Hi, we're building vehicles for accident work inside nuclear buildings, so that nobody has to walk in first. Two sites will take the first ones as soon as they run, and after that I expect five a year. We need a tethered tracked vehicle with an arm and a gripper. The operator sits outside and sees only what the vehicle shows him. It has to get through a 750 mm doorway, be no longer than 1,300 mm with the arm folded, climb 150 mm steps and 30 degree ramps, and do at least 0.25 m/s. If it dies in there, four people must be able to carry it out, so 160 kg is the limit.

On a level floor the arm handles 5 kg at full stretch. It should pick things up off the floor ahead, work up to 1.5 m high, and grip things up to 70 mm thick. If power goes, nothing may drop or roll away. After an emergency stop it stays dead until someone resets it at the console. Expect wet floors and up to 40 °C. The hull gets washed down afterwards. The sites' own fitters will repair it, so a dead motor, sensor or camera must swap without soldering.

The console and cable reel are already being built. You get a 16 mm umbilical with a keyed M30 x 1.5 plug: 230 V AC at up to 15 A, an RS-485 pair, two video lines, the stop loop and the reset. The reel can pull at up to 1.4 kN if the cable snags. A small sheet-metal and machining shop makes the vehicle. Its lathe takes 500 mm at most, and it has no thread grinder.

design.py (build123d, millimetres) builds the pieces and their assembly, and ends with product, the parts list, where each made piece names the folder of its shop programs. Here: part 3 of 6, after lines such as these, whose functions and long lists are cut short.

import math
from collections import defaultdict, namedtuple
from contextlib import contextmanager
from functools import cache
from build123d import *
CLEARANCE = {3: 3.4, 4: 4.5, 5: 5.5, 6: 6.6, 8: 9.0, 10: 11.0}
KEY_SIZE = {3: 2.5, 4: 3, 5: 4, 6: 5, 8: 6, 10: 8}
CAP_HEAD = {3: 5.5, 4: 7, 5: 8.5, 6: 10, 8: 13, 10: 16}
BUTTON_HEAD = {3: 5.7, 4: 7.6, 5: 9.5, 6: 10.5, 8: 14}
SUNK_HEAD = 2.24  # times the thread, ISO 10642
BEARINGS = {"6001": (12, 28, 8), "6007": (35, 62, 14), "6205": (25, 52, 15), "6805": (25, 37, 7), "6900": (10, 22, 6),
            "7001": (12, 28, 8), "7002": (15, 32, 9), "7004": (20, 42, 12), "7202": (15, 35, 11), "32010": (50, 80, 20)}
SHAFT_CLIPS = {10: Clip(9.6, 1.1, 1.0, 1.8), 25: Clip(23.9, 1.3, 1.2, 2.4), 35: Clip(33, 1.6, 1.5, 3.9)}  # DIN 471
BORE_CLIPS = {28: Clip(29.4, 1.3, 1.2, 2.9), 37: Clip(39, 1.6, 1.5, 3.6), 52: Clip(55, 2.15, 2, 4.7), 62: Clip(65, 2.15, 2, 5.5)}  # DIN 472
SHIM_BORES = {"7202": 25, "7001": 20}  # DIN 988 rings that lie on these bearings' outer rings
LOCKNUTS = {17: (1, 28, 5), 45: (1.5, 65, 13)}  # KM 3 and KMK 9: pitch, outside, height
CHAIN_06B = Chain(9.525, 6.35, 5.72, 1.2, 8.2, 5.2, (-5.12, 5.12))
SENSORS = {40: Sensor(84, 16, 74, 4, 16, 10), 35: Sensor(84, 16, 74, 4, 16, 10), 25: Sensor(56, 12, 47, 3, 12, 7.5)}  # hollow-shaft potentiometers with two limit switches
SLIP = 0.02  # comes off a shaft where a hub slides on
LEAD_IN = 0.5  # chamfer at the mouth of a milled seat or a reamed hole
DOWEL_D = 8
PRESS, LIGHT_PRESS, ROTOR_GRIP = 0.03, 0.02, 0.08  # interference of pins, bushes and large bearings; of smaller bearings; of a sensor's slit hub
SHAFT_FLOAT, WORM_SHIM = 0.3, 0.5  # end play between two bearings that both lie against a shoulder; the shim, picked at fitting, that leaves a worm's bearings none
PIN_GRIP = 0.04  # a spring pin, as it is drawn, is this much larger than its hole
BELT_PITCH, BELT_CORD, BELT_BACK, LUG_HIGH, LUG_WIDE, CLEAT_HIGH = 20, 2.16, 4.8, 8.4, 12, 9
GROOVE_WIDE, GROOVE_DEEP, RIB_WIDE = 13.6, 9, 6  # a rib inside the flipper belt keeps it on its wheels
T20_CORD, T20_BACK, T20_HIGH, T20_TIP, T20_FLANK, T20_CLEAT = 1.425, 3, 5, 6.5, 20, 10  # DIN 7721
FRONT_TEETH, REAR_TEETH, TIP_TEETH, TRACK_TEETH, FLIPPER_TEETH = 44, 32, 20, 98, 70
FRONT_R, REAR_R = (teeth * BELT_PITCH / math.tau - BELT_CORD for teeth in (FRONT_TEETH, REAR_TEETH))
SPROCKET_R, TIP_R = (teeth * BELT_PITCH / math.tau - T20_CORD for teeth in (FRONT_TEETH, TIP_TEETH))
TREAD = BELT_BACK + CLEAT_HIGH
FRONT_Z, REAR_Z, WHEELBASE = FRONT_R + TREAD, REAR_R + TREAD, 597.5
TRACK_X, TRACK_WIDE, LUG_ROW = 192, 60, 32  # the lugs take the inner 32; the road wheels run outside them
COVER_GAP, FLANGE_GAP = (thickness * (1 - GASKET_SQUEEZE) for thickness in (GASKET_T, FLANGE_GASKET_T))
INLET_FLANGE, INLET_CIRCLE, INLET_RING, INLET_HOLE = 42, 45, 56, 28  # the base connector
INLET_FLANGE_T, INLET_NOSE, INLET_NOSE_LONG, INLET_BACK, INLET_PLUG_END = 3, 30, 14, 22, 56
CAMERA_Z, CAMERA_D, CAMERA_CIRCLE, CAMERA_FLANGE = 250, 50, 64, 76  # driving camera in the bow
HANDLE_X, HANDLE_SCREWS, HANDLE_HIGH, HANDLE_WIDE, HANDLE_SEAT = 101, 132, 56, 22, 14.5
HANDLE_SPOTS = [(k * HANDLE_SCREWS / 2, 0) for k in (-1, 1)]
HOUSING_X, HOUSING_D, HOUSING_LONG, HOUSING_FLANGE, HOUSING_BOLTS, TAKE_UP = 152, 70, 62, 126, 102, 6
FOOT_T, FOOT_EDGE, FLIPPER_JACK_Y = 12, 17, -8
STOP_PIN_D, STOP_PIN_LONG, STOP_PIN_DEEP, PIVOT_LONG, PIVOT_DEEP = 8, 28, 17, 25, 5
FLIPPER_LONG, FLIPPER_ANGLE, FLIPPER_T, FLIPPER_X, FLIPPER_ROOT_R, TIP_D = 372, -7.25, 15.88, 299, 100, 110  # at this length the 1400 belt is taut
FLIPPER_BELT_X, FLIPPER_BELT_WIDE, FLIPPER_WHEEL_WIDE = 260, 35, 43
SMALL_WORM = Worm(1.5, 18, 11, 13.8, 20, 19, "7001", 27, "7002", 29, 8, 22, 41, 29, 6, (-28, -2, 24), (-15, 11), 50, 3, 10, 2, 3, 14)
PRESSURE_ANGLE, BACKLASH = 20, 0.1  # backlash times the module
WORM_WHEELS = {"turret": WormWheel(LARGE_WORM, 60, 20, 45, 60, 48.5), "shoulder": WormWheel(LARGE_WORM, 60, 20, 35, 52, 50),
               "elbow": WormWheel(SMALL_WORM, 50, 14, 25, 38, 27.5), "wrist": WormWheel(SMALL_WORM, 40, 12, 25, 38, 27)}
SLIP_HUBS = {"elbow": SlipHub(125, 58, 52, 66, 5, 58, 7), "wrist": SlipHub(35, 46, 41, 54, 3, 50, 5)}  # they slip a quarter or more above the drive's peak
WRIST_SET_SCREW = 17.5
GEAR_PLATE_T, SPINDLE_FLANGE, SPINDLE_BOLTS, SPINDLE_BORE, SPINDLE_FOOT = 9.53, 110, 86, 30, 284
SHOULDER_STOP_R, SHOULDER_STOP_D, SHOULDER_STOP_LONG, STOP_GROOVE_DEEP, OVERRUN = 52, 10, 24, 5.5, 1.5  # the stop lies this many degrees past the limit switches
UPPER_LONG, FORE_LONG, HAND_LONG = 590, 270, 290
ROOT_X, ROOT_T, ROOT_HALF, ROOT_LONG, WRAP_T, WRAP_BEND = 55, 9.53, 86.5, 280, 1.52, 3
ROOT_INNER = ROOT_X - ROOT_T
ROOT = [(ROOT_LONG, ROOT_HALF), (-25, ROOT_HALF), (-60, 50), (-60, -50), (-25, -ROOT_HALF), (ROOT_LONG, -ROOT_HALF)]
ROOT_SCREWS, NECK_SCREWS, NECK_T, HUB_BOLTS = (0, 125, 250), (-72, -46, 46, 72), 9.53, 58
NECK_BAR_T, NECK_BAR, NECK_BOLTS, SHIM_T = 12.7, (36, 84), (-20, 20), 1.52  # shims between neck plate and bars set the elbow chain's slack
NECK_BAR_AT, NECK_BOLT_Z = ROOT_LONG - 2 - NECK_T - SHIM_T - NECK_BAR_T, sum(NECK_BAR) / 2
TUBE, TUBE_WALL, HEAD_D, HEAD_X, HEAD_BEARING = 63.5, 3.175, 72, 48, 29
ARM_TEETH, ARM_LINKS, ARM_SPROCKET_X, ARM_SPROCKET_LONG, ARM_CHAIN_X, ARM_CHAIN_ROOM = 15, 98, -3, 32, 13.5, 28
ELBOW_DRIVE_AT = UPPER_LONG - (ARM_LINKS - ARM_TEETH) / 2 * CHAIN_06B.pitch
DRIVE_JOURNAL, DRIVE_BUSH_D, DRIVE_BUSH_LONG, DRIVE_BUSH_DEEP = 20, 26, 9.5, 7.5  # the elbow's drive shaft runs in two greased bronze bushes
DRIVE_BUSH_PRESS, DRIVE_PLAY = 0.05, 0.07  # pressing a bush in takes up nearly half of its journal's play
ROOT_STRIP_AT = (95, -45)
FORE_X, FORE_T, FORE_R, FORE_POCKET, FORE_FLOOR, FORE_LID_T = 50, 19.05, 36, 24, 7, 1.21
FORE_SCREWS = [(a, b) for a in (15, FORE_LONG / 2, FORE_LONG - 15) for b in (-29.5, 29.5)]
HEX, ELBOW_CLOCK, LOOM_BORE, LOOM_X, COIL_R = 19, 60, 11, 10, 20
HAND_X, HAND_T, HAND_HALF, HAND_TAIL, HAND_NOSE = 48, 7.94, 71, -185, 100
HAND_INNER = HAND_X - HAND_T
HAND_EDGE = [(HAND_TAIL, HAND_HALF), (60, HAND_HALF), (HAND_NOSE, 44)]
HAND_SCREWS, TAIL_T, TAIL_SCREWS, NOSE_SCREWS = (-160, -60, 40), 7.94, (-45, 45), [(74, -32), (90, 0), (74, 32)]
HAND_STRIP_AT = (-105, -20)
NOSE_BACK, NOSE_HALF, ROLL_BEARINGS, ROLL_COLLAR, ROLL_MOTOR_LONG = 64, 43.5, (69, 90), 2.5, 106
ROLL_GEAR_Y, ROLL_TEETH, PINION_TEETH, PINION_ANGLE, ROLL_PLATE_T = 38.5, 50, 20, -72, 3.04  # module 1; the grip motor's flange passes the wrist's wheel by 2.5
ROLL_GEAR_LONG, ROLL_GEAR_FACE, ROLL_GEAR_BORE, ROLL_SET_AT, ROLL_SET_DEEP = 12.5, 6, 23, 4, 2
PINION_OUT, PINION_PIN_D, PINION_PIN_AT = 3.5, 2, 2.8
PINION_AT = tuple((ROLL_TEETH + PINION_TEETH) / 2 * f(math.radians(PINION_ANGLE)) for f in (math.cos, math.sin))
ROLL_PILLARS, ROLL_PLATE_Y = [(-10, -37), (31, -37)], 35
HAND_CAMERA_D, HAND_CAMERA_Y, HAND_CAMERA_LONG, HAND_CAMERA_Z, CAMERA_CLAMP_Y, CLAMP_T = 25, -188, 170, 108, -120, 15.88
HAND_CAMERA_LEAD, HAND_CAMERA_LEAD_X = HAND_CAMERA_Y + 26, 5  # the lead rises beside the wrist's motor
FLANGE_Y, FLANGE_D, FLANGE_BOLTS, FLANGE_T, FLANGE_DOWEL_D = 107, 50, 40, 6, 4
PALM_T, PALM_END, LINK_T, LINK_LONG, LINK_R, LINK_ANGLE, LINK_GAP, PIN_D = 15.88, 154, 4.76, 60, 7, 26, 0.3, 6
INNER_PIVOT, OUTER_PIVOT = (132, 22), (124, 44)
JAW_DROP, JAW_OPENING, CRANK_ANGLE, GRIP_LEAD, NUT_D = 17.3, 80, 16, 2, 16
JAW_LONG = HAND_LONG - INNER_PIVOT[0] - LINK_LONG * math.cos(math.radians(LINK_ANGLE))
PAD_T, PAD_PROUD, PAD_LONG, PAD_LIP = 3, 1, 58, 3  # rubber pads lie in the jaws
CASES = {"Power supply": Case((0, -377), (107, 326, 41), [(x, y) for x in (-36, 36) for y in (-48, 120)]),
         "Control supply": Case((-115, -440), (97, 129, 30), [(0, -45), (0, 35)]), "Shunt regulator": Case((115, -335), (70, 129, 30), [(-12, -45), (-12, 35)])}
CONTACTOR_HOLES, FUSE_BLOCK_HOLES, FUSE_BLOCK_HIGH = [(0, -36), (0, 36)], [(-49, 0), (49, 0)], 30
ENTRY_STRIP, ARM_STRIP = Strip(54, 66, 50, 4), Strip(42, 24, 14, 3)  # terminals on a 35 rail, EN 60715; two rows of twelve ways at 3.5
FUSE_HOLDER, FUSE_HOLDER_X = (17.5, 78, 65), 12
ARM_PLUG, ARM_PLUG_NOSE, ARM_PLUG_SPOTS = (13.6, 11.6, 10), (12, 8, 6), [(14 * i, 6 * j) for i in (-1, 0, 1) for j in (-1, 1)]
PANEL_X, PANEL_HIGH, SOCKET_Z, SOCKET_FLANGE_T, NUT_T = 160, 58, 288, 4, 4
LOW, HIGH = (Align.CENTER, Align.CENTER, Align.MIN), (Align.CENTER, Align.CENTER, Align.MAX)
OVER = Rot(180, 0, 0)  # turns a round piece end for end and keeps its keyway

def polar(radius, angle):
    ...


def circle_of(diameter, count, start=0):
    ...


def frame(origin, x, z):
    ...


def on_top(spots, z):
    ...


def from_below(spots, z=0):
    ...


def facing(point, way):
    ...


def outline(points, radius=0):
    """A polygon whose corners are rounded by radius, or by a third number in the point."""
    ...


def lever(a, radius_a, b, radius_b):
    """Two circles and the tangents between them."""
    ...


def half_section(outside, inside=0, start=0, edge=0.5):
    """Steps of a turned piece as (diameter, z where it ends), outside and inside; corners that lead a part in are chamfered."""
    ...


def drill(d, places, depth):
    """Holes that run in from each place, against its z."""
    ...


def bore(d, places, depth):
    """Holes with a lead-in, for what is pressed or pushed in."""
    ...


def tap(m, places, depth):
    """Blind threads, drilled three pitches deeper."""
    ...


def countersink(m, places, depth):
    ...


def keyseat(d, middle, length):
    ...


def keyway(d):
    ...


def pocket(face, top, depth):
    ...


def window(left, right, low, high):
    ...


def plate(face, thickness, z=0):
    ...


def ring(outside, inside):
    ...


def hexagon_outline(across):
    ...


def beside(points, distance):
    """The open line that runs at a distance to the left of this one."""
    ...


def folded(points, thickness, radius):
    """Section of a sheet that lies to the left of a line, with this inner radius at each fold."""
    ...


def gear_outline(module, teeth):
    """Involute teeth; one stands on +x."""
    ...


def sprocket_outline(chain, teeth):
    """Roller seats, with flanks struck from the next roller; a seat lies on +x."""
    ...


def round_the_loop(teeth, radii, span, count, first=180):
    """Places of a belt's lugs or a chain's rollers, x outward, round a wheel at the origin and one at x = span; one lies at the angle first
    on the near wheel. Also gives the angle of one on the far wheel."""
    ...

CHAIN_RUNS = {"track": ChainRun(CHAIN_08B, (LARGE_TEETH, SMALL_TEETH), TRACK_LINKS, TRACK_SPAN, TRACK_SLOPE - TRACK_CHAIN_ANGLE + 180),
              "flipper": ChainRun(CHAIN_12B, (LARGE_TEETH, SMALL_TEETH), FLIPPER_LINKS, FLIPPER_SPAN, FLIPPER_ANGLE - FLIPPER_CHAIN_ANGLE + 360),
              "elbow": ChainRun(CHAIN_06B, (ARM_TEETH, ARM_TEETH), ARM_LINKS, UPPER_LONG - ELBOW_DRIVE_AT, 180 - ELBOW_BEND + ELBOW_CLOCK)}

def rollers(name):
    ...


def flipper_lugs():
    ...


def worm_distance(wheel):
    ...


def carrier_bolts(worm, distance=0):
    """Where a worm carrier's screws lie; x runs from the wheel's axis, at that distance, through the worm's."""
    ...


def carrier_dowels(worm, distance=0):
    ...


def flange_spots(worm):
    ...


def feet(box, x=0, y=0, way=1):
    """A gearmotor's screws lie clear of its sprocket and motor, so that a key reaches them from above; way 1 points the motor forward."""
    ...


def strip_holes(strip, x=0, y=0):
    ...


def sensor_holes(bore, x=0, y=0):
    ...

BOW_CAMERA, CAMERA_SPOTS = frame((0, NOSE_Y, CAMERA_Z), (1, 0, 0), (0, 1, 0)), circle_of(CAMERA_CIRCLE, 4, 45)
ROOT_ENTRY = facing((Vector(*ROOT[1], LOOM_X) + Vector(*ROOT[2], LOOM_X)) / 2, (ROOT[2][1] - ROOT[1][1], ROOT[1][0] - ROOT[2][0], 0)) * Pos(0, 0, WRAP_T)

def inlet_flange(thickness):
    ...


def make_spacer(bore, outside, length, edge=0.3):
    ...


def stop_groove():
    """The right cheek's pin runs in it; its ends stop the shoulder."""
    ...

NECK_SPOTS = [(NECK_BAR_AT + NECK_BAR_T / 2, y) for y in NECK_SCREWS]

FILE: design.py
def make_root_plate(side):
    """x along the arm, z inboard; y is toward the arm's back on the left plate and toward its front on the right one."""
    edge, end, drive, deep = ROOT_HALF - 13, NECK_BAR_AT - 6, (ELBOW_DRIVE_AT, 0), DRIVE_BUSH_DEEP + SHAFT_FLOAT * (side > 0)
    on_plate = lambda spots: on_top([(ELBOW_DRIVE_AT - y, x) for x, y in spots], ROOT_T)
    with BuildPart() as root:
        plate(outline([ROOT[0], *[(*p, WRAP_BEND) for p in ROOT[1:-1]], ROOT[-1]]), ROOT_T)
        bore(46, [Pos(0, 0, ROOT_T)], ROOT_T)
        bore(DRIVE_BUSH_D, on_top([drive], ROOT_T), deep)
        if side < 0:
            drill(SMALL_WORM.bolt, on_plate(carrier_bolts(SMALL_WORM, worm_distance(WORM_WHEELS["elbow"]))), ROOT_T)
            bore(DOWEL_D - PRESS, on_plate(carrier_dowels(SMALL_WORM, worm_distance(WORM_WHEELS["elbow"]))), ROOT_T)
            drill(3, on_top(strip_holes(ARM_STRIP, *ROOT_STRIP_AT), ROOT_T), ROOT_T)
            bays = [(48, 145, -28, edge), (140, end, -edge, -36), (-22, 40, 44, edge), (-22, 40, -edge, -44)]
        else:
            drill(3, on_top(sensor_holes(25, *drive), ROOT_T), ROOT_T)
            pocket(stop_groove(), STOP_GROOVE_DEEP, STOP_GROOVE_DEEP)
            bays = [(64, 158, -edge, edge), (166, end, -edge, -34), (166, end, 34, edge)]
        for bay in bays:
            pocket(window(*bay), ROOT_T, 6.5)
        countersink(5, from_below(circle_of(HUB_BOLTS, 6, 30) + NECK_SPOTS), ROOT_T)
        tap(3, [facing((x, k * ROOT_HALF, ROOT_T / 2), (0, k, 0)) for x in ROOT_SCREWS for k in (-1, 1)], 6)
    return root.part


def make_left_root_plate():
    return make_root_plate(-1)


def make_right_root_plate():
    return make_root_plate(1)


def make_neck_plate():
    """Slides between the root plates on two dowels, and is screwed to the neck bars over shims."""
    with BuildPart() as neck:
        with BuildSketch():
            Rectangle(2 * ROOT_INNER - 0.4, 2 * ROOT_HALF - 0.4)
            RectangleRounded(TUBE - 2 * TUBE_WALL, TUBE - 2 * TUBE_WALL, 2, mode=Mode.SUBTRACT)
        extrude(amount=NECK_T)
        drill(CLEARANCE[6], on_top([(x, k * NECK_BOLT_Z) for x in NECK_BOLTS for k in (-1, 1)], NECK_T), NECK_T)
        bore(DOWEL_D + SLIP, from_below([(0, k * NECK_BOLT_Z) for k in (-1, 1)]), NECK_T)
    return neck.part


def make_neck_bar():
    """Lies between the root plates, beside the chain; y from the arm's middle."""
    with BuildPart() as bar:
        plate(outline([(-ROOT_INNER, NECK_BAR[0]), (ROOT_INNER, NECK_BAR[0]), (ROOT_INNER, NECK_BAR[1]), (-ROOT_INNER, NECK_BAR[1])]), NECK_BAR_T)
        drill(6, on_top([(x, NECK_BOLT_Z) for x in NECK_BOLTS], NECK_BAR_T), NECK_BAR_T)
        bore(DOWEL_D - PRESS, on_top([(0, NECK_BOLT_Z)], NECK_BAR_T), NECK_BAR_T)
        tap(5, [facing((k * ROOT_INNER, y, NECK_BAR_T / 2), (k, 0, 0)) for y in NECK_SCREWS if y > 0 for k in (-1, 1)], 12)
    return bar.part


def make_neck_shim():
    """Slips in past the slackened screws. Without it the chain is 3 slack and closes by hand; thicker ones take up 1 % of wear at 5.5."""
    half = ROOT_INNER - 1
    with BuildPart() as shim:
        with BuildSketch():
            add(outline([(-half, NECK_BAR[0]), (half, NECK_BAR[0]), (half, NECK_BAR[1]), (-half, NECK_BAR[1])], 2))
            with Locations(*[(x, NECK_BAR[0]) for x in (0, *NECK_BOLTS)]):
                SlotCenterToCenter(2 * (NECK_BOLT_Z - NECK_BAR[0]), DOWEL_D + 0.5, rotation=90, mode=Mode.SUBTRACT)
        extrude(amount=SHIM_T)
    return shim.part


TUBE_LONG = UPPER_LONG - ROOT_LONG + 2
TUBE_SAWN = TUBE_LONG - 19


def make_arm_tube():
    """Stands on the neck plate; its upper end is hollowed for the elbow head, whose axis is along x."""
    with BuildPart() as tube:
        with BuildSketch():
            Rectangle(TUBE, TUBE)
            Rectangle(TUBE - 2 * TUBE_WALL, TUBE - 2 * TUBE_WALL, mode=Mode.SUBTRACT)
        extrude(amount=TUBE_SAWN)
        drill(HEAD_D, [facing((TUBE / 2, 0, TUBE_LONG), (1, 0, 0))], TUBE)
    return tube.part


def elbow_window():
    return outline([(-28, -26), (28, -26), (28, 28), (-28, 28)], 5)


def make_elbow_head():
    """z points to the right; the window for chain and cable faces +x."""
    _, seat, wide = BEARINGS["6205"]
    clip, tight, outer = BORE_CLIPS[seat], seat - LIGHT_PRESS, HEAD_BEARING + wide
    with BuildPart() as head:
        revolve(half_section([(HEAD_D, HEAD_X)], [(tight, -outer - clip.width), (clip.groove, -outer), (tight, ARM_CHAIN_X - ARM_CHAIN_ROOM / 2), (57, ARM_CHAIN_X + ARM_CHAIN_ROOM / 2),
                                                  (tight, outer), (44, HEAD_X)], start=-HEAD_X), Axis.Z)
        extrude(Plane.YZ * elbow_window(), amount=HEAD_D, dir=(1, 0, 0), mode=Mode.SUBTRACT)
    return head.part


def make_root_cover(back):
    """Wraps one side of the root and half of its end; z across the arm. In two halves, since the brake can't close so deep a U"""
    with BuildPart() as cover:
        extrude(folded(beside(ROOT[:3] + [(ROOT[2][0], 0.2)], -WRAP_T), WRAP_T, WRAP_BEND), amount=ROOT_X, both=True)
        drill(CLEARANCE[3], [facing((x, ROOT_HALF + WRAP_T, k * (ROOT_X - ROOT_T / 2)), (0, 1, 0)) for x in ROOT_SCREWS for k in (-1, 1)], WRAP_T)
        if back:
            drill(16, [ROOT_ENTRY], WRAP_T)
    return cover.part


def make_root_back_cover():
    return make_root_cover(True)


def make_root_front_cover():
    return make_root_cover(False)


DRIVE_BUSH_X = ROOT_INNER + DRIVE_BUSH_DEEP - DRIVE_BUSH_LONG


def make_elbow_drive_bush():
    """Pressed to the floor of its seat in a root plate; its inner face takes the worm wheel's thrust."""
    with BuildPart() as bush:
        revolve(half_section([(DRIVE_BUSH_D + DRIVE_BUSH_PRESS, DRIVE_BUSH_LONG)], DRIVE_JOURNAL), Axis.Z)
    return bush.part


def make_elbow_drive_shaft():
    """z points to the right, from the arm's middle."""
    clip, end = SHAFT_CLIPS[25], ARM_SPROCKET_X + ARM_SPROCKET_LONG
    journal, half = DRIVE_JOURNAL - DRIVE_PLAY, DRIVE_BUSH_X + DRIVE_BUSH_LONG - 0.5
    collar = ARM_SPROCKET_X - WORM_WHEELS["elbow"].long
    with BuildPart() as shaft:
        revolve(half_section([(journal, -DRIVE_BUSH_X), (31, collar), (25 - SLIP, end), (clip.groove, end + clip.width), (25, DRIVE_BUSH_X), (journal, half)], start=-half), Axis.Z)
        keyseat(25, (collar + end) / 2, 56)
    return shaft.part


def make_arm_sprocket():
    """Duplex. The keyway's corners lie under teeth, and a collar beside the chain helps to close the hub round them. The keyway cuts clean through the shoulder that meets the bearing."""
    with BuildPart() as sprocket:
        revolve(half_section([(44, 4), (36, ARM_SPROCKET_LONG - 1.5), (31, ARM_SPROCKET_LONG)], 25, edge=0.3), Axis.Z)
        for row in CHAIN_06B.rows:
            plate(Face(sprocket_outline(CHAIN_06B, ARM_TEETH).outer_wire(), [Wire.make_circle(17)]), CHAIN_06B.tooth, ARM_CHAIN_X - ARM_SPROCKET_X + row - CHAIN_06B.tooth / 2)
        keyway(25)
    return sprocket.part


FORK_THREAD = FORE_X + FORE_FLOOR + 0.5
FORK_END = FORK_THREAD + LOCKNUTS[17][2]


def fork_end():
    """Steps of a pivot's end in a forearm cheek: the blank of its hexagon, a relief and M17 x 1."""
    return [(21.5, FORK_THREAD - 2), (15.5, FORK_THREAD), (17, FORK_END)]


def hexagon_flats(start, sense=1):
    flats = Face(Wire.make_circle(16), [hexagon_outline(HEX - 2 * SLIP).outer_wire()])
    extrude(Pos(0, 0, sense * start) * flats, amount=FORE_FLOOR + 1, dir=(0, 0, sense), mode=Mode.SUBTRACT)


def cable_window():
    """Opens half of the elbow shaft, so that the cables curl from their coil to its axis without a kink. In x and z."""
    return outline([(-24, 2 - HEAD_BEARING), (2, 2 - HEAD_BEARING, 5), (2, ARM_SPROCKET_X - 3, 5), (-24, ARM_SPROCKET_X - 3)])


def make_elbow_shaft():
    """z points to the right; the hand's cables enter by the window and leave at the right end."""
    right, seat = fork_end(), FORE_X - 0.5
    left = [(d, -z) for (d, _), z in zip(right, [seat] + [z for _, z in right])][::-1]
    with BuildPart() as shaft:
        revolve(half_section(left + [(25, -HEAD_BEARING), (31, ARM_SPROCKET_X), (25, seat)] + right, LOOM_BORE, start=-FORK_END, edge=0.3), Axis.Z)
        hexagon_flats(seat)
        hexagon_flats(seat, -1)
        keyseat(25, ARM_SPROCKET_X + ARM_SPROCKET_LONG / 2, 28)
        extrude(Plane.XZ * cable_window(), amount=20, both=True, mode=Mode.SUBTRACT)
    return shaft.part


def make_elbow_spacer():
    return make_spacer(25, 32, FORE_X - HEAD_BEARING - BEARINGS["6205"][2])


# ---------------------------------------------------------------- forearm and hand
def make_forearm_cheek():
    with BuildPart() as cheek:
        plate(lever((0, 0), FORE_R, (FORE_LONG, 0), FORE_R), FORE_T)
        pocket(lever((0, 0), FORE_POCKET, (FORE_LONG, 0), FORE_POCKET), FORE_T, FORE_T - FORE_FLOOR)
        with BuildSketch():
            with Locations((0, 0), (FORE_LONG, 0)):
                RegularPolygon(HEX / 2, 6, major_radius=False)
        extrude(amount=FORE_FLOOR, mode=Mode.SUBTRACT)
        chamfer([edge for wire in cheek.faces().sort_by(Axis.Z)[0].inner_wires() for edge in wire.edges()], LEAD_IN)
        tap(3, on_top(FORE_SCREWS, FORE_T), 6)
    return cheek.part


def make_forearm_lid():
    with BuildPart() as lid:
        plate(lever((0, 0), FORE_R - 1, (FORE_LONG, 0), FORE_R - 1), FORE_LID_T)
        drill(CLEARANCE[3], on_top(FORE_SCREWS, FORE_LID_T), FORE_LID_T)
    return lid.part


WRIST_WHEEL_X = HAND_INNER - SMALL_WORM.half


def make_wrist_trunnion(side):
    """z is the distance from the hand's middle. The left one carries the worm wheel, the right one the cable."""
    inner = WRIST_WHEEL_X - WORM_WHEELS["wrist"].face / 2 + 0.5 if side < 0 else HAND_INNER - SENSORS[25].high
    with BuildPart() as trunnion:
        revolve(half_section([(25, HAND_X), (28.5, FORE_X)] + fork_end(), LOOM_BORE, start=inner, edge=0.3), Axis.Z)
        hexagon_flats(FORE_X)
        if side < 0:
            keyseat(25, inner + 12.5, 20)
    return trunnion.part


def make_left_trunnion():
    return make_wrist_trunnion(-1)


def make_right_trunnion():
    return make_wrist_trunnion(1)


def make_hand_plate(side):
    """x forward from the wrist's axis, z inboard; y is up on the left plate and down on the right one."""
    _, seat, wide = BEARINGS["6805"]
    edge = HAND_HALF - 11
    with BuildPart() as hand:
        top = [HAND_EDGE[0], (*HAND_EDGE[1], WRAP_BEND), HAND_EDGE[2]]
        plate(outline(top + [(x, -y, *r) for x, y, *r in top[::-1]]), HAND_T)
        bore(seat - LIGHT_PRESS, [OVER], wide)
        drill(seat - 5, [OVER], HAND_T)
        if side < 0:
            drill(SMALL_WORM.bolt, on_top([(-y, x) for x, y in carrier_bolts(SMALL_WORM, worm_distance(WORM_WHEELS["wrist"]))], HAND_T), HAND_T)
            bore(DOWEL_D - PRESS, on_top([(-y, x) for x, y in carrier_dowels(SMALL_WORM, worm_distance(WORM_WHEELS["wrist"]))], HAND_T), HAND_T)
            drill(3, on_top(strip_holes(ARM_STRIP, *HAND_STRIP_AT), HAND_T), HAND_T)
            bays = [(-170, -48, -8, edge), (-170, 54, -edge, -32)]
        else:
            drill(3, on_top(sensor_holes(25), HAND_T), HAND_T)
            bays = [(-170, -38, -edge, edge), (-30, 54, 32, edge), (-30, 54, -edge, -32)]
        for bay in bays:
            pocket(window(*bay), HAND_T, 5.5)
        countersink(4, from_below(NOSE_SCREWS + [(HAND_TAIL + TAIL_T / 2 + 2, y) for y in TAIL_SCREWS]), HAND_T)
        tap(3, [facing((x, k * HAND_HALF, HAND_T / 2), (0, k, 0)) for x in HAND_SCREWS for k in (-1, 1)], 6)
    return hand.part


def make_left_hand_plate():
    return make_hand_plate(-1)


def make_right_hand_plate():
    return make_hand_plate(1)


def make_tail_plate():
    with BuildPart() as tail:
        with BuildSketch():
            Rectangle(2 * HAND_INNER, 2 * HAND_HALF)
        extrude(amount=TAIL_T)
        tap(4, [facing((k * HAND_INNER, y, TAIL_T / 2), (k, 0, 0)) for y in TAIL_SCREWS for k in (-1, 1)], 10)
    return tail.part


def make_nose_block():
    """Carries the roll bearings; z runs back from the hand's front face, y is up."""
    _, seat, wide = BEARINGS["6805"]
    clip, long, inner = BORE_CLIPS[seat], HAND_NOSE - NOSE_BACK, HAND_NOSE - ROLL_BEARINGS[0]
    with BuildPart() as nose:
        with BuildSketch():
            Rectangle(2 * HAND_INNER, 2 * NOSE_HALF)
        extrude(amount=long)
        bore(seat - LIGHT_PRESS, [Pos(0, 0, long)], long - HAND_NOSE + ROLL_BEARINGS[1] + wide)
        drill(seat - 5, [Pos(0, 0, long)], long)
        drill(clip.groove, [Pos(0, 0, inner + clip.width)], clip.width)
        tap(3, on_top(sensor_holes(25), long), 6)
        tap(4, on_top(ROLL_PILLARS, long), 8)
        tap(4, [facing((k * HAND_INNER, z, HAND_NOSE - y), (k, 0, 0)) for y, z in NOSE_SCREWS for k in (-1, 1)], 10)
    return nose.part


def make_hand_cover(top):
    """x forward, y away from the hand's middle, z across."""
    with BuildPart() as cover:
        extrude(folded(HAND_EDGE, WRAP_T, WRAP_BEND), amount=HAND_X, both=True)
        face = lambda x, z: facing((x, HAND_HALF + WRAP_T, z), (0, 1, 0))
        drill(CLEARANCE[3], [face(x, k * (HAND_X - HAND_T / 2)) for x in HAND_SCREWS for k in (-1, 1)], WRAP_T)
        if top:
            drill(CLEARANCE[4], [face(CAMERA_CLAMP_Y, k * 10) for k in (-1, 1)], WRAP_T)
            drill(6, [face(HAND_CAMERA_LEAD, HAND_CAMERA_LEAD_X)], WRAP_T)
    return cover.part


def make_hand_top_cover():
    return make_hand_cover(True)


def make_hand_bottom_cover():
    return make_hand_cover(False)


def make_camera_clamp():
    """Round the camera's axis, y up."""
    foot = HAND_HALF + WRAP_T - HAND_CAMERA_Z
    with BuildPart() as clamp:
        plate(outline([(-17, foot), (17, foot), (17, 18, 12), (-17, 18, 12)]), CLAMP_T)
        bore(HAND_CAMERA_D + 0.1, [Pos(0, 0, CLAMP_T)], CLAMP_T)
        tap(4, [facing((k * 10, foot, CLAMP_T / 2), (0, -1, 0)) for k in (-1, 1)], 10)
        drill(4, [facing((0, 18, CLAMP_T / 2), (0, 1, 0))], 18)
    return clamp.part

def make_roll_spindle():
    """z is the distance from the wrist's axis. Gripper flange: 50 across, four M5 and two dowels on a 40 circle."""
    clip, (_, seat, wide), groove, front = SHAFT_CLIPS[25], BEARINGS["6900"], ROLL_BEARINGS[0] - ROLL_COLLAR, ROLL_BEARINGS[1] + BEARINGS["6805"][2]
    with BuildPart() as spindle:
        revolve(half_section([(ROLL_GEAR_BORE - SLIP, ROLL_GEAR_Y + ROLL_GEAR_LONG), (25, groove - clip.width), (clip.groove, groove), (25, front), (28.5, FLANGE_Y - FLANGE_T), (FLANGE_D, FLANGE_Y)],
                             [(16, FLANGE_Y - wide), (seat, FLANGE_Y)], start=ROLL_GEAR_Y + 0.5), Axis.Z)
        drill(5, on_top(circle_of(FLANGE_BOLTS, 4, 45), FLANGE_Y), FLANGE_T)
        bore(FLANGE_DOWEL_D - PRESS, on_top(circle_of(FLANGE_BOLTS, 2, 90), FLANGE_Y), FLANGE_T)
        drill(4.1, [facing((ROLL_GEAR_BORE / 2, 0, ROLL_GEAR_Y + ROLL_SET_AT), (1, 0, 0))], ROLL_SET_DEEP)  # the gear's set screw stands in it, and keeps the gear on its shoulder
    return spindle.part


def make_roll_spacer():
    return make_spacer(32, BEARINGS["6805"][1] - 0.1, ROLL_BEARINGS[1] - ROLL_BEARINGS[0] - BEARINGS["6805"][2])


def make_roll_collar():
    """Sets the spindle's circlip back behind the bore's, so that their lugs pass each other."""
    return make_spacer(25, 27.5, ROLL_COLLAR, edge=0)


def make_roll_gear():
    """The grip motor is screwed to its hub."""
    with BuildPart() as gear:
        revolve(half_section([(40, ROLL_GEAR_LONG)], ROLL_GEAR_BORE, edge=0.3), Axis.Z)
        plate(Face(gear_outline(1, ROLL_TEETH).outer_wire(), [Wire.make_circle(19)]), ROLL_GEAR_FACE, ROLL_GEAR_LONG - ROLL_GEAR_FACE)
        drill(4, [facing((20, 0, ROLL_SET_AT), (1, 0, 0))], 20)
        tap(3, from_below(circle_of(32.5, 2, 90)), 6)
    return gear.part


def make_roll_pinion():
    with BuildPart() as pinion:
        revolve(half_section([(15, 13)], 6 + SLIP, edge=0.3), Axis.Z)
        plate(Face(gear_outline(1, PINION_TEETH).outer_wire(), [Wire.make_circle(7)]), 7.5, 5.5)
        drill(PINION_PIN_D, [facing((7.5, 0, PINION_PIN_AT), (1, 0, 0))], 15)  # a spring pin, which shears at 8.5 N m, drives it
    return pinion.part


def make_roll_motor_plate():
    """x to the right, y up, z backward."""
    (left, z), (right, _) = ROLL_PILLARS
    with BuildPart() as motor_plate:
        plate(outline([(left - 6, z - 6), (PINION_AT[0], z - 14), (right + 6, z - 6), (right + 6, z + 6), (PINION_AT[0] + 6, z + 15), (left - 6, z + 6)], 4), ROLL_PLATE_T)
        drill(10, on_top([PINION_AT], ROLL_PLATE_T), ROLL_PLATE_T)
        countersink(3, from_below([(PINION_AT[0] + k * 9.5, PINION_AT[1]) for k in (-1, 1)]), ROLL_PLATE_T)
        drill(CLEARANCE[4], on_top(ROLL_PILLARS, ROLL_PLATE_T), ROLL_PLATE_T)
    return motor_plate.part


def make_roll_pillar():
    return make_spacer(4.2, 9, NOSE_BACK - ROLL_PLATE_Y - ROLL_PLATE_T)


# ---------------------------------------------------------------- gripper
GRIP_MOTOR_END, GRIP_SCREW_END, GRIP_SCREW_D = ROLL_GEAR_Y + 4, PALM_END - 7.5, 12.7


def make_grip_screw():
    """A 10 x 2 thread with 60 degree flanks ahead of its bearing; z is the distance from the wrist's axis."""
    clip = SHAFT_CLIPS[10]
    with BuildPart() as screw:
        revolve(half_section([(GRIP_SCREW_D, FLANGE_Y - BEARINGS["6900"][2]), (10, FLANGE_Y), (clip.groove, FLANGE_Y + clip.width), (10, FLANGE_Y + 3), (7.2, FLANGE_Y + 7), (10, GRIP_SCREW_END)],
                             start=GRIP_MOTOR_END, edge=0.3), Axis.Z)
        drill(4 + SLIP, from_below([(0, 0)], GRIP_MOTOR_END), 12)
        drill(3, [facing((GRIP_SCREW_D / 2, 0, GRIP_MOTOR_END + 5), (1, 0, 0))], GRIP_SCREW_D / 2)
    return screw.part


def make_grip_nut():
    """A barrel across the screw, with a pin for each crank."""
    half, reach = PALM_T / 2, PALM_T / 2 + LINK_GAP + LINK_T
    with BuildPart() as nut:
        revolve(half_section([(PIN_D, -half), (NUT_D, half), (PIN_D, reach)], start=-reach, edge=0.3), Axis.Z)
        drill(10, [facing((NUT_D / 2, 0, 0), (1, 0, 0))], NUT_D)
    return nut.part


def nut_slot():
    start, end, half = FLANGE_Y + FLANGE_T + 0.5, PALM_END - 5, NUT_D / 2 + 0.1
    return outline([(start, -half, 3.5), (end, -half, NUT_D / 2), (end, half, NUT_D / 2), (start, half, 3.5)])


def make_palm():
    """x is the distance from the wrist's axis, y the way the jaws open."""
    foot, half, (x, y) = FLANGE_Y + FLANGE_T, FLANGE_D / 2, OUTER_PIVOT
    with BuildPart() as palm:
        upper = [(FLANGE_Y, half), (x - 9, half, 5), (x - 9, y + 9, 7), (x + 9, y + 9, 7), (PALM_END, 13, 6)]
        plate(outline(upper + [(a, -b, *r) for a, b, *r in upper[::-1]]), PALM_T, -PALM_T / 2)
        plate(outline([(FLANGE_Y, -half), (foot, -half), (foot, half), (FLANGE_Y, half)]), FLANGE_D, -half)
        pocket(nut_slot(), PALM_T / 2, PALM_T)
        back = frame((FLANGE_Y, 0, 0), (0, 1, 0), (-1, 0, 0))
        drill(15.5, [back], FLANGE_T + 4.5)
        drill(18, [back], 2)  # clears the lugs of the screw's circlip, DIN 471
        bore(FLANGE_DOWEL_D + SLIP, [back * Pos(p) for p in circle_of(FLANGE_BOLTS, 2, 90)], FLANGE_T)
        drill(CLEARANCE[5], [back * Pos(p) for p in circle_of(FLANGE_BOLTS, 4, 45)], FLANGE_T)
        bore(PIN_D + 0.03, on_top([(a, b) for a, b in (INNER_PIVOT, OUTER_PIVOT)], PALM_T / 2) + from_below([(a, -b) for a, b in (INNER_PIVOT, OUTER_PIVOT)], -PALM_T / 2), PALM_T)
    return palm.part


def make_link(crank):
    with BuildPart() as link:
        with BuildSketch():
            add(lever((0, 0), LINK_R, (LINK_LONG, 0), LINK_R))
            if crank:
                with Locations(Rot(0, 0, -90 - CRANK_ANGLE)):
                    add(lever((0, 0), LINK_R, (INNER_PIVOT[1] + 1, 0), LINK_R))
                    with Locations((INNER_PIVOT[1] + 5.5, 0)):
                        SlotCenterToCenter(12, PIN_D + 0.2, mode=Mode.SUBTRACT)
        extrude(amount=LINK_T)
        bore(PIN_D - PRESS, from_below([(0, 0), (LINK_LONG, 0)]), LINK_T)  # pressed flush with both links, the dowels set the running gap
    return link.part


def make_finger_link():
    return make_link(False)


def make_finger_crank():
    return make_link(True)


def make_finger():
    """Round its inner pin; the jaw is recessed for its pad."""
    x, y = OUTER_PIVOT[0] - INNER_PIVOT[0], OUTER_PIVOT[1] - INNER_PIVOT[1]
    land, floor, end = PAD_PROUD - JAW_DROP, PAD_T - JAW_DROP, JAW_LONG - PAD_LIP
    recess = [(end + 0.2, land), (end + 0.2, floor), (end - PAD_LONG - 0.2, floor), (end - PAD_LONG - 0.2, land)]
    with BuildPart() as finger:
        plate(outline([(JAW_LONG, land), *recess, (36, land, 3), (26, -3, 6), (10, -8, 6), (-6, -8, 6), (x - 10, y + 8, 6), (x + 10, y + 8, 10), (42, 8, 20),
                       (JAW_LONG, floor + 4.5, 2)]), PALM_T)
        bore(PIN_D + 0.03, on_top([(0, 0), (x, y)], PALM_T), PALM_T)
    return finger.part


def make_jaw_pad():
    """With 100 N a jaw, two pads hold 160 N by friction."""
    with BuildPart() as pad:
        with BuildSketch():
            Rectangle(PAD_LONG, PALM_T)
        extrude(amount=PAD_T)
    return pad.part


# ---------------------------------------------------------------- bought parts
def hexagon(across, z, high, mode=Mode.ADD):
    extrude(Pos(0, 0, z) * hexagon_outline(across), amount=high, dir=(0, 0, 1), mode=mode)


@cache
def make_screw(kind, m, length):
    tip = min(0.12 * m, 0.6)
    shank = [(0, -length), (m / 2 - tip, -length), (m / 2, tip - length)]
    if kind == "Cap screw":
        r = CAP_HEAD[m] / 2
        head, key = [(m / 2, 0), (r, 0), (r, 0.9 * m), (0.9 * r, m), (0, m)], KEY_SIZE[m]
    elif kind == "Button screw":
        r = BUTTON_HEAD[m] / 2
        head, key = [(m / 2, 0), (r, 0), (r, 0.08 * m), (0.9 * r, 0.22 * m), (0.7 * r, 0.42 * m), (0.42 * r, 0.55 * m), (0, 0.55 * m)], 0.62 * m
    elif kind == "Sunk screw":
        head, key = [(m / 2, -0.62 * m), (SUNK_HEAD * m / 2, 0), (0, 0)], 0.62 * m
    else:
        head, key = [(m / 2, 0), (0, 0)], m / 2
    with BuildPart() as screw:
        revolve(Face(Wire.make_polygon([(r, 0, z) for r, z in shank + head])), Axis.Z)
        if kind == "Hex bolt":
            hexagon(1.6 * m, 0, 0.64 * m)
        else:
            hexagon(key, head[-1][1] - 0.42 * m, m, Mode.SUBTRACT)
    return screw.part


def make_nut(m, across, high, insert=0):
    with BuildPart() as nut:
        hexagon(across, 0, high)
        if insert:
            Cylinder(across / 2 - 0.5, high + insert, align=LOW)
        drill(m, [OVER], high + insert)
    return nut.part


def make_ring(bore, outside, high, edge=0.3):
    with BuildPart() as plain:
        revolve(half_section([(outside, high)], bore, edge=edge), Axis.Z)
    return plain.part


def make_bearing_ring(name, outer):
    bore, outside, wide = BEARINGS[name]
    race = bore + 0.32 * (outside - bore)
    return make_ring(race + 0.2, outside, wide) if outer else make_ring(bore, race, wide)


def make_circlip(d, inside):
    clip = (BORE_CLIPS if inside else SHAFT_CLIPS)[d]
    with BuildPart() as circlip:
        plate(ring(clip.groove, clip.groove - 2 * clip.radial) if inside else ring(clip.groove + 2 * clip.radial, clip.groove), clip.thick)
        Box(d, d / 6, 5, align=(Align.MIN, Align.CENTER, Align.CENTER), mode=Mode.SUBTRACT)
    return circlip.part


def make_key(width, high, length):
    with BuildPart() as key:
        with BuildSketch():
            SlotOverall(length, width)
        extrude(amount=high)
    return key.part


def make_dowel(d, length):
    return make_ring(0, d, length, d / 10)


def make_spring_pin(d, length):
    with BuildPart() as pin:
        revolve(half_section([(d + PIN_GRIP, length)], 0.6 * d, edge=d / 20), Axis.Z)
        Box(d, d / 10, length, align=(Align.MIN, Align.CENTER, Align.MIN), mode=Mode.SUBTRACT)
    return pin.part


def make_earth_lug():
    with BuildPart() as lug:
        plate(lever((0, 0), 6, (14, 0), 2.5), 1)
        with Locations(facing((11, 0, 3.2), (1, 0, 0))):
            Cylinder(3, 10, align=LOW)
        drill(6.4, [Pos(0, 0, 1)], 1)
    return lug.part


def make_locknut(m):
    _, outside, high = LOCKNUTS[m]
    with BuildPart() as nut:
        revolve(half_section([(outside, high)], m), Axis.Z)
        with PolarLocations(outside / 2, 4):
            Box(4, 4 + m / 20, 2 * high, mode=Mode.SUBTRACT)
    return nut.part


def make_shoulder_screw():
    with BuildPart() as screw:
        revolve(half_section([(10, -PIVOT_LONG), (11.98, 0), (18, 9)], start=-PIVOT_LONG - 16, edge=0.3), Axis.Z)
        hexagon(6, 4, 6, Mode.SUBTRACT)
    return screw.part


def make_v_ring():
    """As it is sold: smaller than its shaft, and with its lip below the face that it runs on."""
    r, lip = SPINDLE_FLANGE / 2 - 1.3, -1.4
    with BuildPart() as seal:
        revolve(Face(Wire.make_polygon([(r, 0, 4), (r + 3, 0, 4), (r + 7, 0, lip), (r + 8.5, 0, lip + 1), (r + 5, 0, 5), (r + 7.5, 0, 5), (r + 6.5, 0, 11), (r, 0, 11)])), Axis.Z)
    return seal.part


def make_grommet(hole, sheet, bore):
    with BuildPart() as grommet:
        revolve(half_section([(hole + 2.5, -sheet), (hole, 0), (hole + 5, 1.5)], bore, start=-sheet - 1.5, edge=0.4), Axis.Z)
    return grommet.part


def make_belt(places, radii, span, wide, back, tread, lug, lug_row, rib=0):
    """Round a wheel at the origin and one at x = span; a cleat stands over every second lug."""
    cleat = outline([(back / 2, -12), (tread, -7), (tread, 7), (back / 2, 12)])
    loop = lambda out: lever((0, 0), radii[0] + out, (span, 0), radii[1] + out).outer_wire()
    with BuildPart() as belt:
        plate(Face(loop(back), [loop(0)]), wide)
        extrude([at * cleat for at in places[::2]], amount=wide, dir=(0, 0, 1))
        extrude([at * lug for at in places], amount=lug_row, dir=(0, 0, 1))
        if rib:
            plate(Face(loop(1), [loop(-rib)]), RIB_WIDE, (wide - RIB_WIDE) / 2)
    return belt.part


def make_track():
    radii, span, half = (REAR_R, FRONT_R), math.hypot(WHEELBASE, FRONT_Z - REAR_Z), LUG_WIDE / 2
    lug = Face(Wire([Edge.make_three_point_arc(*[Vector(half - LUG_HIGH, 0) + polar(half, a) for a in (90, 180, 270)]),
                     *Wire.make_polygon([(half - LUG_HIGH, -half), (2, -half), (2, half), (half - LUG_HIGH, half)], close=False).edges()]))
    return make_belt(round_the_loop((REAR_TEETH, FRONT_TEETH), radii, span, TRACK_TEETH)[0], radii, span, TRACK_WIDE, BELT_BACK, TREAD, lug, LUG_ROW)


def make_flipper_track():
    root = T20_TIP / 2 + (T20_HIGH + 1) * math.tan(math.radians(T20_FLANK))
    lug = outline([(-T20_HIGH, -T20_TIP / 2), (1, -root), (1, root), (-T20_HIGH, T20_TIP / 2)])
    return make_belt(flipper_lugs()[0], (SPROCKET_R, TIP_R), FLIPPER_LONG, FLIPPER_BELT_WIDE, T20_BACK, T20_BACK + T20_CLEAT, lug, FLIPPER_BELT_WIDE, T20_HIGH - 0.2)


def make_chain(name):
    size, pins = CHAIN_RUNS[name].chain, [tuple(at.position)[:2] for at in rollers(name)[0]]
    links = [lever(a, size.high / 2, b, size.high / 2) for a, b in zip(pins, pins[1:] + pins[:1])]
    half = size.inside / 2
    inner = [(row + z, 0) for row in size.rows for z in (half, -half - size.plate)]
    with BuildPart() as chain:
        with Locations(*pins):
            Cylinder(size.roller / 2, 2 * size.rows[-1] + size.inside + 3 * size.plate)
        for z, outer in inner + [(size.rows[-1] + half + size.plate + 0.1, 1), (size.rows[0] - half - 2 * size.plate - 0.1, 1)] + [(-size.plate / 2, 1)] * (len(size.rows) - 1):
            extrude([Pos(0, 0, z) * link for link in links[outer::2]], amount=size.plate, dir=(0, 0, 1))
    return chain.part


def throated_teeth(wheel, z):
    """Section of a worm wheel, z from its middle: what a hob like its worm leaves of the blank."""
    module, worm_r, distance = wheel.worm.module, wheel.worm.pitch_d / 2, worm_distance(wheel)
    pitch, slope = distance - worm_r, math.tan(math.radians(PRESSURE_ANGLE))
    clear_of = lambda radius: distance - math.sqrt(max(radius ** 2 - z ** 2, 0))
    root, tip = clear_of(worm_r + 1.25 * module), min(clear_of(worm_r - module), pitch + 1.5 * module)

    def flank(radius, side, tooth):
        cuts = []
        for x, y in (polar(radius, a / 4) for a in range(-100, 101)):
            if (out := math.hypot(distance - x, z) - worm_r) <= 1.3 * module:
                thread = module * (math.pi / 4 + BACKLASH / 2) - out * slope
                cuts.append(side * math.atan2(y, x) - (side * (y - module / 2 * math.atan2(z, distance - x)) - thread) / pitch)
        return polar(radius, (tooth + 0.5) * 360 / wheel.teeth + side * math.degrees(max(cuts)))

    gap = [flank(radius, side, 0) for side in (-1, 1) for radius in (tip, (tip + root) / 2, root)[::-side]]
    gaps = [[Vector(p).rotate(Axis.Z, k * 360 / wheel.teeth) for p in gap] for k in range(wheel.teeth)]
    return Face(Wire([edge for p, after in zip(gaps, gaps[1:] + gaps[:1])
                      for edge in (Edge.make_three_point_arc(*p[:3]), Edge.make_line(p[2], p[3]), Edge.make_three_point_arc(*p[3:]), Edge.make_line(p[5], after[0]))]))


def make_worm_rim(name):
    """Its teeth wrap the worm and bear along lines, at 300 MPa or less under the rated torque. Their middle lies on z = 0."""
    wheel = WORM_WHEELS[name]
    with BuildPart() as rim:
        loft([Pos(0, 0, k * wheel.face / 4) * throated_teeth(wheel, k * wheel.face / 4) for k in range(-2, 3)])
        if name in SLIP_HUBS:
            Cone(SLIP_HUBS[name].cone / 2, SLIP_HUBS[name].waist / 2, wheel.face, mode=Mode.SUBTRACT)
        else:
            Cylinder(wheel.hub / 2 - 1, wheel.face, mode=Mode.SUBTRACT)
    return rim.part


def make_worm_wheel(name):
    """The hub stands toward +z."""
    wheel, rim = WORM_WHEELS[name], make_worm_rim(name)
    half = wheel.face / 2
    with BuildPart() as gear:
        add(rim)
        revolve(half_section([(wheel.hub, wheel.long - half)], wheel.bore, start=-half), Axis.Z)
        with Locations((0, 0, -half)):
            add(Solid.revolve(half_section([(wheel.hub + 1, wheel.face)], wheel.hub - 2, edge=0), 360, Axis.Z))
        drill(18, on_top(circle_of(85, 8, 22.5), half), wheel.face)
        keyway(wheel.bore)
    return gear.part


def make_slip_hub(name):
    """The steel part of a wheel with a slip clutch: a nut and disc springs press the bronze rim onto its cone, so a collision turns the joint and breaks nothing.
    The joint's sensor lies on the hub's side, and stays true."""
    wheel, size = WORM_WHEELS[name], SLIP_HUBS[name]
    half = wheel.face / 2
    springs, nut = half + size.spring_high, half + size.spring_high + size.nut_high
    with BuildPart() as hub:
        Cone(size.cone / 2, size.waist / 2, wheel.face)
        revolve(half_section([(size.spring, springs), (size.nut, nut), (wheel.hub, wheel.long - half)], start=half, edge=0.3), Axis.Z)
        drill(wheel.bore, [Pos(0, 0, wheel.long - half)], wheel.long)
        with Locations((0, 0, springs)), PolarLocations(size.nut / 2, 4, 45):
            Box(5, 6, size.nut_high, align=LOW, mode=Mode.SUBTRACT)
        if name == "wrist":
            drill(4, [facing((0, wheel.hub / 2, WRIST_SET_SCREW), (0, 1, 0))], wheel.hub / 2)
        keyway(wheel.bore)
    return hub.part


def make_worm_gearmotor(box):
    """Case, round its output on z; x toward the motor, y up. It slides on its slotted foot to tension the chain."""
    worm, sole = frame((box.long / 2, box.worm, 0), (0, 1, 0), (1, 0, 0)), Plane((0, -box.axis, 0), x_dir=(0, 0, 1), z_dir=(0, 1, 0))
    half, end, toe = box.wide / 2, -box.long / 2, -box.long / 2 - 2 * FOOT_EDGE
    foot = [(12, end), (12, toe), (half, toe), (half, box.lug - FOOT_EDGE), (half + 22, box.lug - FOOT_EDGE), (half + 22, box.lug + FOOT_EDGE)]
    with BuildPart() as case:
        plate(outline([(-box.long / 2, -box.axis, 4), (box.long / 2, -box.axis, 4), (box.long / 2, box.high - box.axis, 12), (-box.long / 2, box.high - box.axis, 12)]), box.wide, -box.wide / 2)
        add(worm * Solid.revolve(half_section([(box.motor_d - 16, 14), (box.motor_d, box.motor_long - 45), (box.motor_d - 8, box.motor_long)], edge=2), 360, Axis.Z))
        drill(32.2, [Pos(0, 0, box.wide / 2)], box.wide)
        with BuildSketch(sole):
            add(outline(foot + [(-x, y) for x, y in foot[::-1]]))
            with Locations(*feet(box)):
                SlotCenterToCenter(2 * TAKE_UP, CLEARANCE[10], rotation=90, mode=Mode.SUBTRACT)
        extrude(amount=FOOT_T)
    return case.part


def make_worm_gearmotor_output(box):
    end = box.shoulder + box.hub - 0.5
    with BuildPart() as output:
        revolve(half_section([(32, box.shoulder), (25 - SLIP, end)], start=-box.wide / 2), Axis.Z)
        keyseat(25, box.shoulder + box.hub / 2, box.key)
        drill(10, [Pos(0, 0, end)], 20)
    return output.part


def make_planetary_gearmotor(worm, length):
    """Case; its face lies on z = 0, and its spigot closes the carrier's bearing seat."""
    seat, side = BEARINGS[worm.head][1], 2 * worm.half
    with BuildPart() as case:
        revolve(half_section([(side - 8, -length + 22), (side - 2, -46), (side - 4, -42), (side - 2, 0), (seat - 0.05, worm.spigot)], [(0, -10), (worm.shaft + 0.2, 1), (seat - 7, worm.spigot)], start=-length), Axis.Z)
        plate(Face(outline([(x * worm.half, y * worm.half) for x, y in ((1, 1), (-1, 1), (-1, -1), (1, -1))], 3).outer_wire(), [Wire.make_circle(15)]), 5, -5)
        drill(CLEARANCE[worm.flange_screw], on_top(flange_spots(worm), 0), 5)
    return case.part


def make_motor_shaft(d, length, flat):
    with BuildPart() as shaft:
        revolve(half_section([(d, length)], start=-9.9, edge=0.3), Axis.Z)
        with Locations((d / 2 - flat, 0, 5)):
            Box(d, d, length, align=(Align.MIN, Align.CENTER, Align.MIN), mode=Mode.SUBTRACT)
    return shaft.part


def make_drilled_shaft(d, length, pin, pin_at):
    with BuildPart() as shaft:
        revolve(half_section([(d, length)], start=-9.9, edge=0.3), Axis.Z)
        drill(pin, [facing((d / 2, 0, pin_at), (1, 0, 0))], d)
    return shaft.part


def make_worm_motor_shaft(worm, length):
    return make_drilled_shaft(worm.shaft, length, worm.pin, worm.spigot + worm.pin)


def make_worm_shim(worm):
    return make_ring(SHIM_BORES[worm.tail], BEARINGS[worm.tail][1] - 0.1, WORM_SHIM, 0)


def make_roll_motor():
    with BuildPart() as case:
        revolve(half_section([(24, -38), (26, 0), (9.9, 2)], [(0, -10), (6.2, 2)], start=-ROLL_MOTOR_LONG), Axis.Z)
        drill(3, on_top(circle_of(19, 2), 0), 7)
    return case.part


def make_grip_motor():
    with BuildPart() as case:
        revolve(half_section([(21, -30), (22, -3.5), (40, 0), (15.9, 3)], [(0, -10), (4.2, 3)], start=-68), Axis.Z)
        countersink(3, from_below(circle_of(32.5, 2, 90), -3.5), 3.5)
    return case.part


def make_sensor(bore):
    sensor = SENSORS[bore]
    with BuildPart() as stator:
        revolve(half_section([(sensor.outside, sensor.high)], bore + 9.2), Axis.Z)
        drill(CLEARANCE[sensor.screw], on_top(sensor_holes(bore), sensor.high), sensor.high)
        drill(CAP_HEAD[sensor.screw] + 0.5, on_top(sensor_holes(bore), sensor.high), sensor.high - sensor.seat)
    return stator.part


def make_sensor_rotor(bore):
    """Its hub is slit, so that a hand can press it on."""
    with BuildPart() as rotor:
        revolve(half_section([(bore + 9, 5), (bore + 3, SENSORS[bore].high)], [(bore + 1, 6), (bore - ROTOR_GRIP, SENSORS[bore].high)], start=3, edge=0.15), Axis.Z)
        with Locations((0, 0, 5)), PolarLocations(0, 3, angular_range=180):
            Box(2 * bore, 1.5, bore, align=LOW, mode=Mode.SUBTRACT)
    return rotor.part


def terminal_block(strip, foot):
    Box(strip.long + 4 * strip.screw + 3, foot, 4, align=LOW)
    Box(strip.long, strip.wide, strip.high, align=LOW)
    drill(CLEARANCE[strip.screw], on_top(strip_holes(strip), 4), 4)


def make_entry_strip():
    with BuildPart() as block:
        terminal_block(ENTRY_STRIP, 35)
        with Locations((FUSE_HOLDER_X, 0)):
            Box(*FUSE_HOLDER, align=LOW)
        drill(4, on_top([(x, y) for x in (-20, -13, -6) for y in (-27, -18, 18, 27)], ENTRY_STRIP.high), 3)
    return block.part


def make_arm_strip():
    """The cores that arrive are screwed in along its sides, and those that leave are plugged in on top."""
    with BuildPart() as block:
        terminal_block(ARM_STRIP, ARM_STRIP.wide)
        with Locations(*on_top(ARM_PLUG_SPOTS, ARM_STRIP.high)):
            Box(*ARM_PLUG_NOSE, align=HIGH, mode=Mode.SUBTRACT)
    return block.part


def make_arm_plug():
    with BuildPart() as plug_body:
        Box(*ARM_PLUG, align=LOW)
        Box(*ARM_PLUG_NOSE, align=HIGH)
    return plug_body.part


def socket_mouth(nose, end):
    """The hollow for the plug's insert, with the key that lets it in one way only."""
    drill(nose - 3.5, [Pos(0, 0, end)], 7)
    with Locations((nose / 2 - 2.2, 0, end)):
        Box(2, 1.5, 7, align=HIGH)


def plug_mouth(nose, deep):
    """The coupling nut's thread, round the insert with its keyway."""
    pocket(ring(nose, nose - 3.8), deep, deep)
    drill(nose - 3, [OVER], deep - 6.5)
    with Locations((nose / 2 - 2.5, 0, 0)):
        Box(2, 1.8, deep, align=LOW, mode=Mode.SUBTRACT)


def make_socket(size):
    """Its flange stands on z = 0."""
    with BuildPart() as socket:
        revolve(half_section([(size.back, 0), (size.nose, SOCKET_FLANGE_T + size.nose_long)], start=-size.back_long, edge=0.4), Axis.Z)
        hexagon(size.flange, 0, SOCKET_FLANGE_T)
        socket_mouth(size.nose, SOCKET_FLANGE_T + size.nose_long)
    return socket.part


def make_plug(size):
    with BuildPart() as plug_body:
        revolve(half_section([(size.plug_d, 16), (size.plug_d - 2, size.plug_long - 10), (size.plug_d - 5, size.plug_long)]), Axis.Z)
        plug_mouth(size.nose, size.nose_long - 1)
    return plug_body.part


def make_case(name):
    """A unit that hangs under the tray."""
    with BuildPart() as case:
        Box(*CASES[name].size, align=HIGH)
        drill(4, on_top(CASES[name].screws, 0), 7)
    return case.part


def make_fuse_block():
    with BuildPart() as block:
        Box(110, 50, 4, align=LOW)
        Box(84, 50, FUSE_BLOCK_HIGH, align=LOW)
        drill(CLEARANCE[4], on_top(FUSE_BLOCK_HOLES, 4), 4)
    return block.part


def make_contactor():
    with BuildPart() as contactor:
        Box(40, 86, 4, align=LOW)
        Cylinder(26, 52, align=LOW)
        with Locations((0, -13, 52), (0, 13, 52)):
            Cylinder(4, 12, align=LOW)
        drill(CLEARANCE[4], on_top(CONTACTOR_HOLES, 4), 4)
    return contactor.part


def make_stop_button():
    with BuildPart() as button:
        revolve(Face(Wire.make_polygon([(r, 0, z) for r, z in [(0, -45), (10, -45), (10, -14), (11, -14), (11, 0), (16, 0), (16, 5), (11, 6), (11, 12), (27, 12), (27.5, 16), (24, 20.5),
                                                             (14, 24), (0, 25)]])), Axis.Z)
    return button.part


def make_inlet():
    with BuildPart() as inlet:
        revolve(half_section([(INLET_HOLE - 1, 0), (INLET_NOSE, INLET_FLANGE_T + INLET_NOSE_LONG)], start=-INLET_BACK), Axis.Z)
        inlet_flange(INLET_FLANGE_T)
        socket_mouth(INLET_NOSE, INLET_FLANGE_T + INLET_NOSE_LONG)
    return inlet.part


INLET_PLUG_AT = FLANGE_GAP + INLET_FLANGE_T + 3


def make_umbilical_plug():
    """The umbilical's aramid braid is clamped in its backshell."""
    long = INLET_PLUG_END - INLET_PLUG_AT
    with BuildPart() as plug_body:
        revolve(half_section([(35, 16), (28, long - 6), (23, long)], edge=0.8), Axis.Z)
        hexagon(28, long - 17, 9)
        plug_mouth(INLET_NOSE, INLET_NOSE_LONG - 3)
    return plug_body.part


def make_bow_camera():
    with BuildPart() as camera:
        revolve(half_section([(CAMERA_D, 0), (CAMERA_FLANGE, 4), (CAMERA_D, 12)], [(0, 9), (CAMERA_D - 8, 12)], start=-105, edge=0.8), Axis.Z)
        drill(CLEARANCE[4], on_top(CAMERA_SPOTS, 4), 4)
    return camera.part


def make_hand_camera():
    end = HAND_CAMERA_LONG
    with BuildPart() as camera:
        revolve(half_section([(HAND_CAMERA_D, end - 46), (21, end - 40), (HAND_CAMERA_D, end - 20), (21, end - 14), (HAND_CAMERA_D, end)], [(0, end - 3), (19, end)]), Axis.Z)
    return camera.part


def make_handle():
    """Stands on z = 0; its screws' heads lie deep in its legs, away from the hand."""
    outer, inner, under = HANDLE_SCREWS / 2 + 10, HANDLE_SCREWS / 2 - 10, HANDLE_HIGH - 16
    with BuildPart() as handle:
        extrude(Plane.XZ * outline([(-outer, 0), (-outer, HANDLE_HIGH, 10), (outer, HANDLE_HIGH, 10), (outer, 0), (inner, 0), (inner, under, 8), (-inner, under, 8), (-inner, 0)]),
                amount=HANDLE_WIDE / 2, both=True)
        drill(CLEARANCE[8], on_top(HANDLE_SPOTS, HANDLE_HIGH), HANDLE_HIGH)
        drill(CAP_HEAD[8] + 1, on_top(HANDLE_SPOTS, HANDLE_HIGH), HANDLE_HIGH - HANDLE_SEAT)
    return handle.part


# ---------------------------------------------------------------- where each copy lies, what it moves with, and how it goes in
PLACES, BODIES = defaultdict(list), defaultdict(list, hull=[])
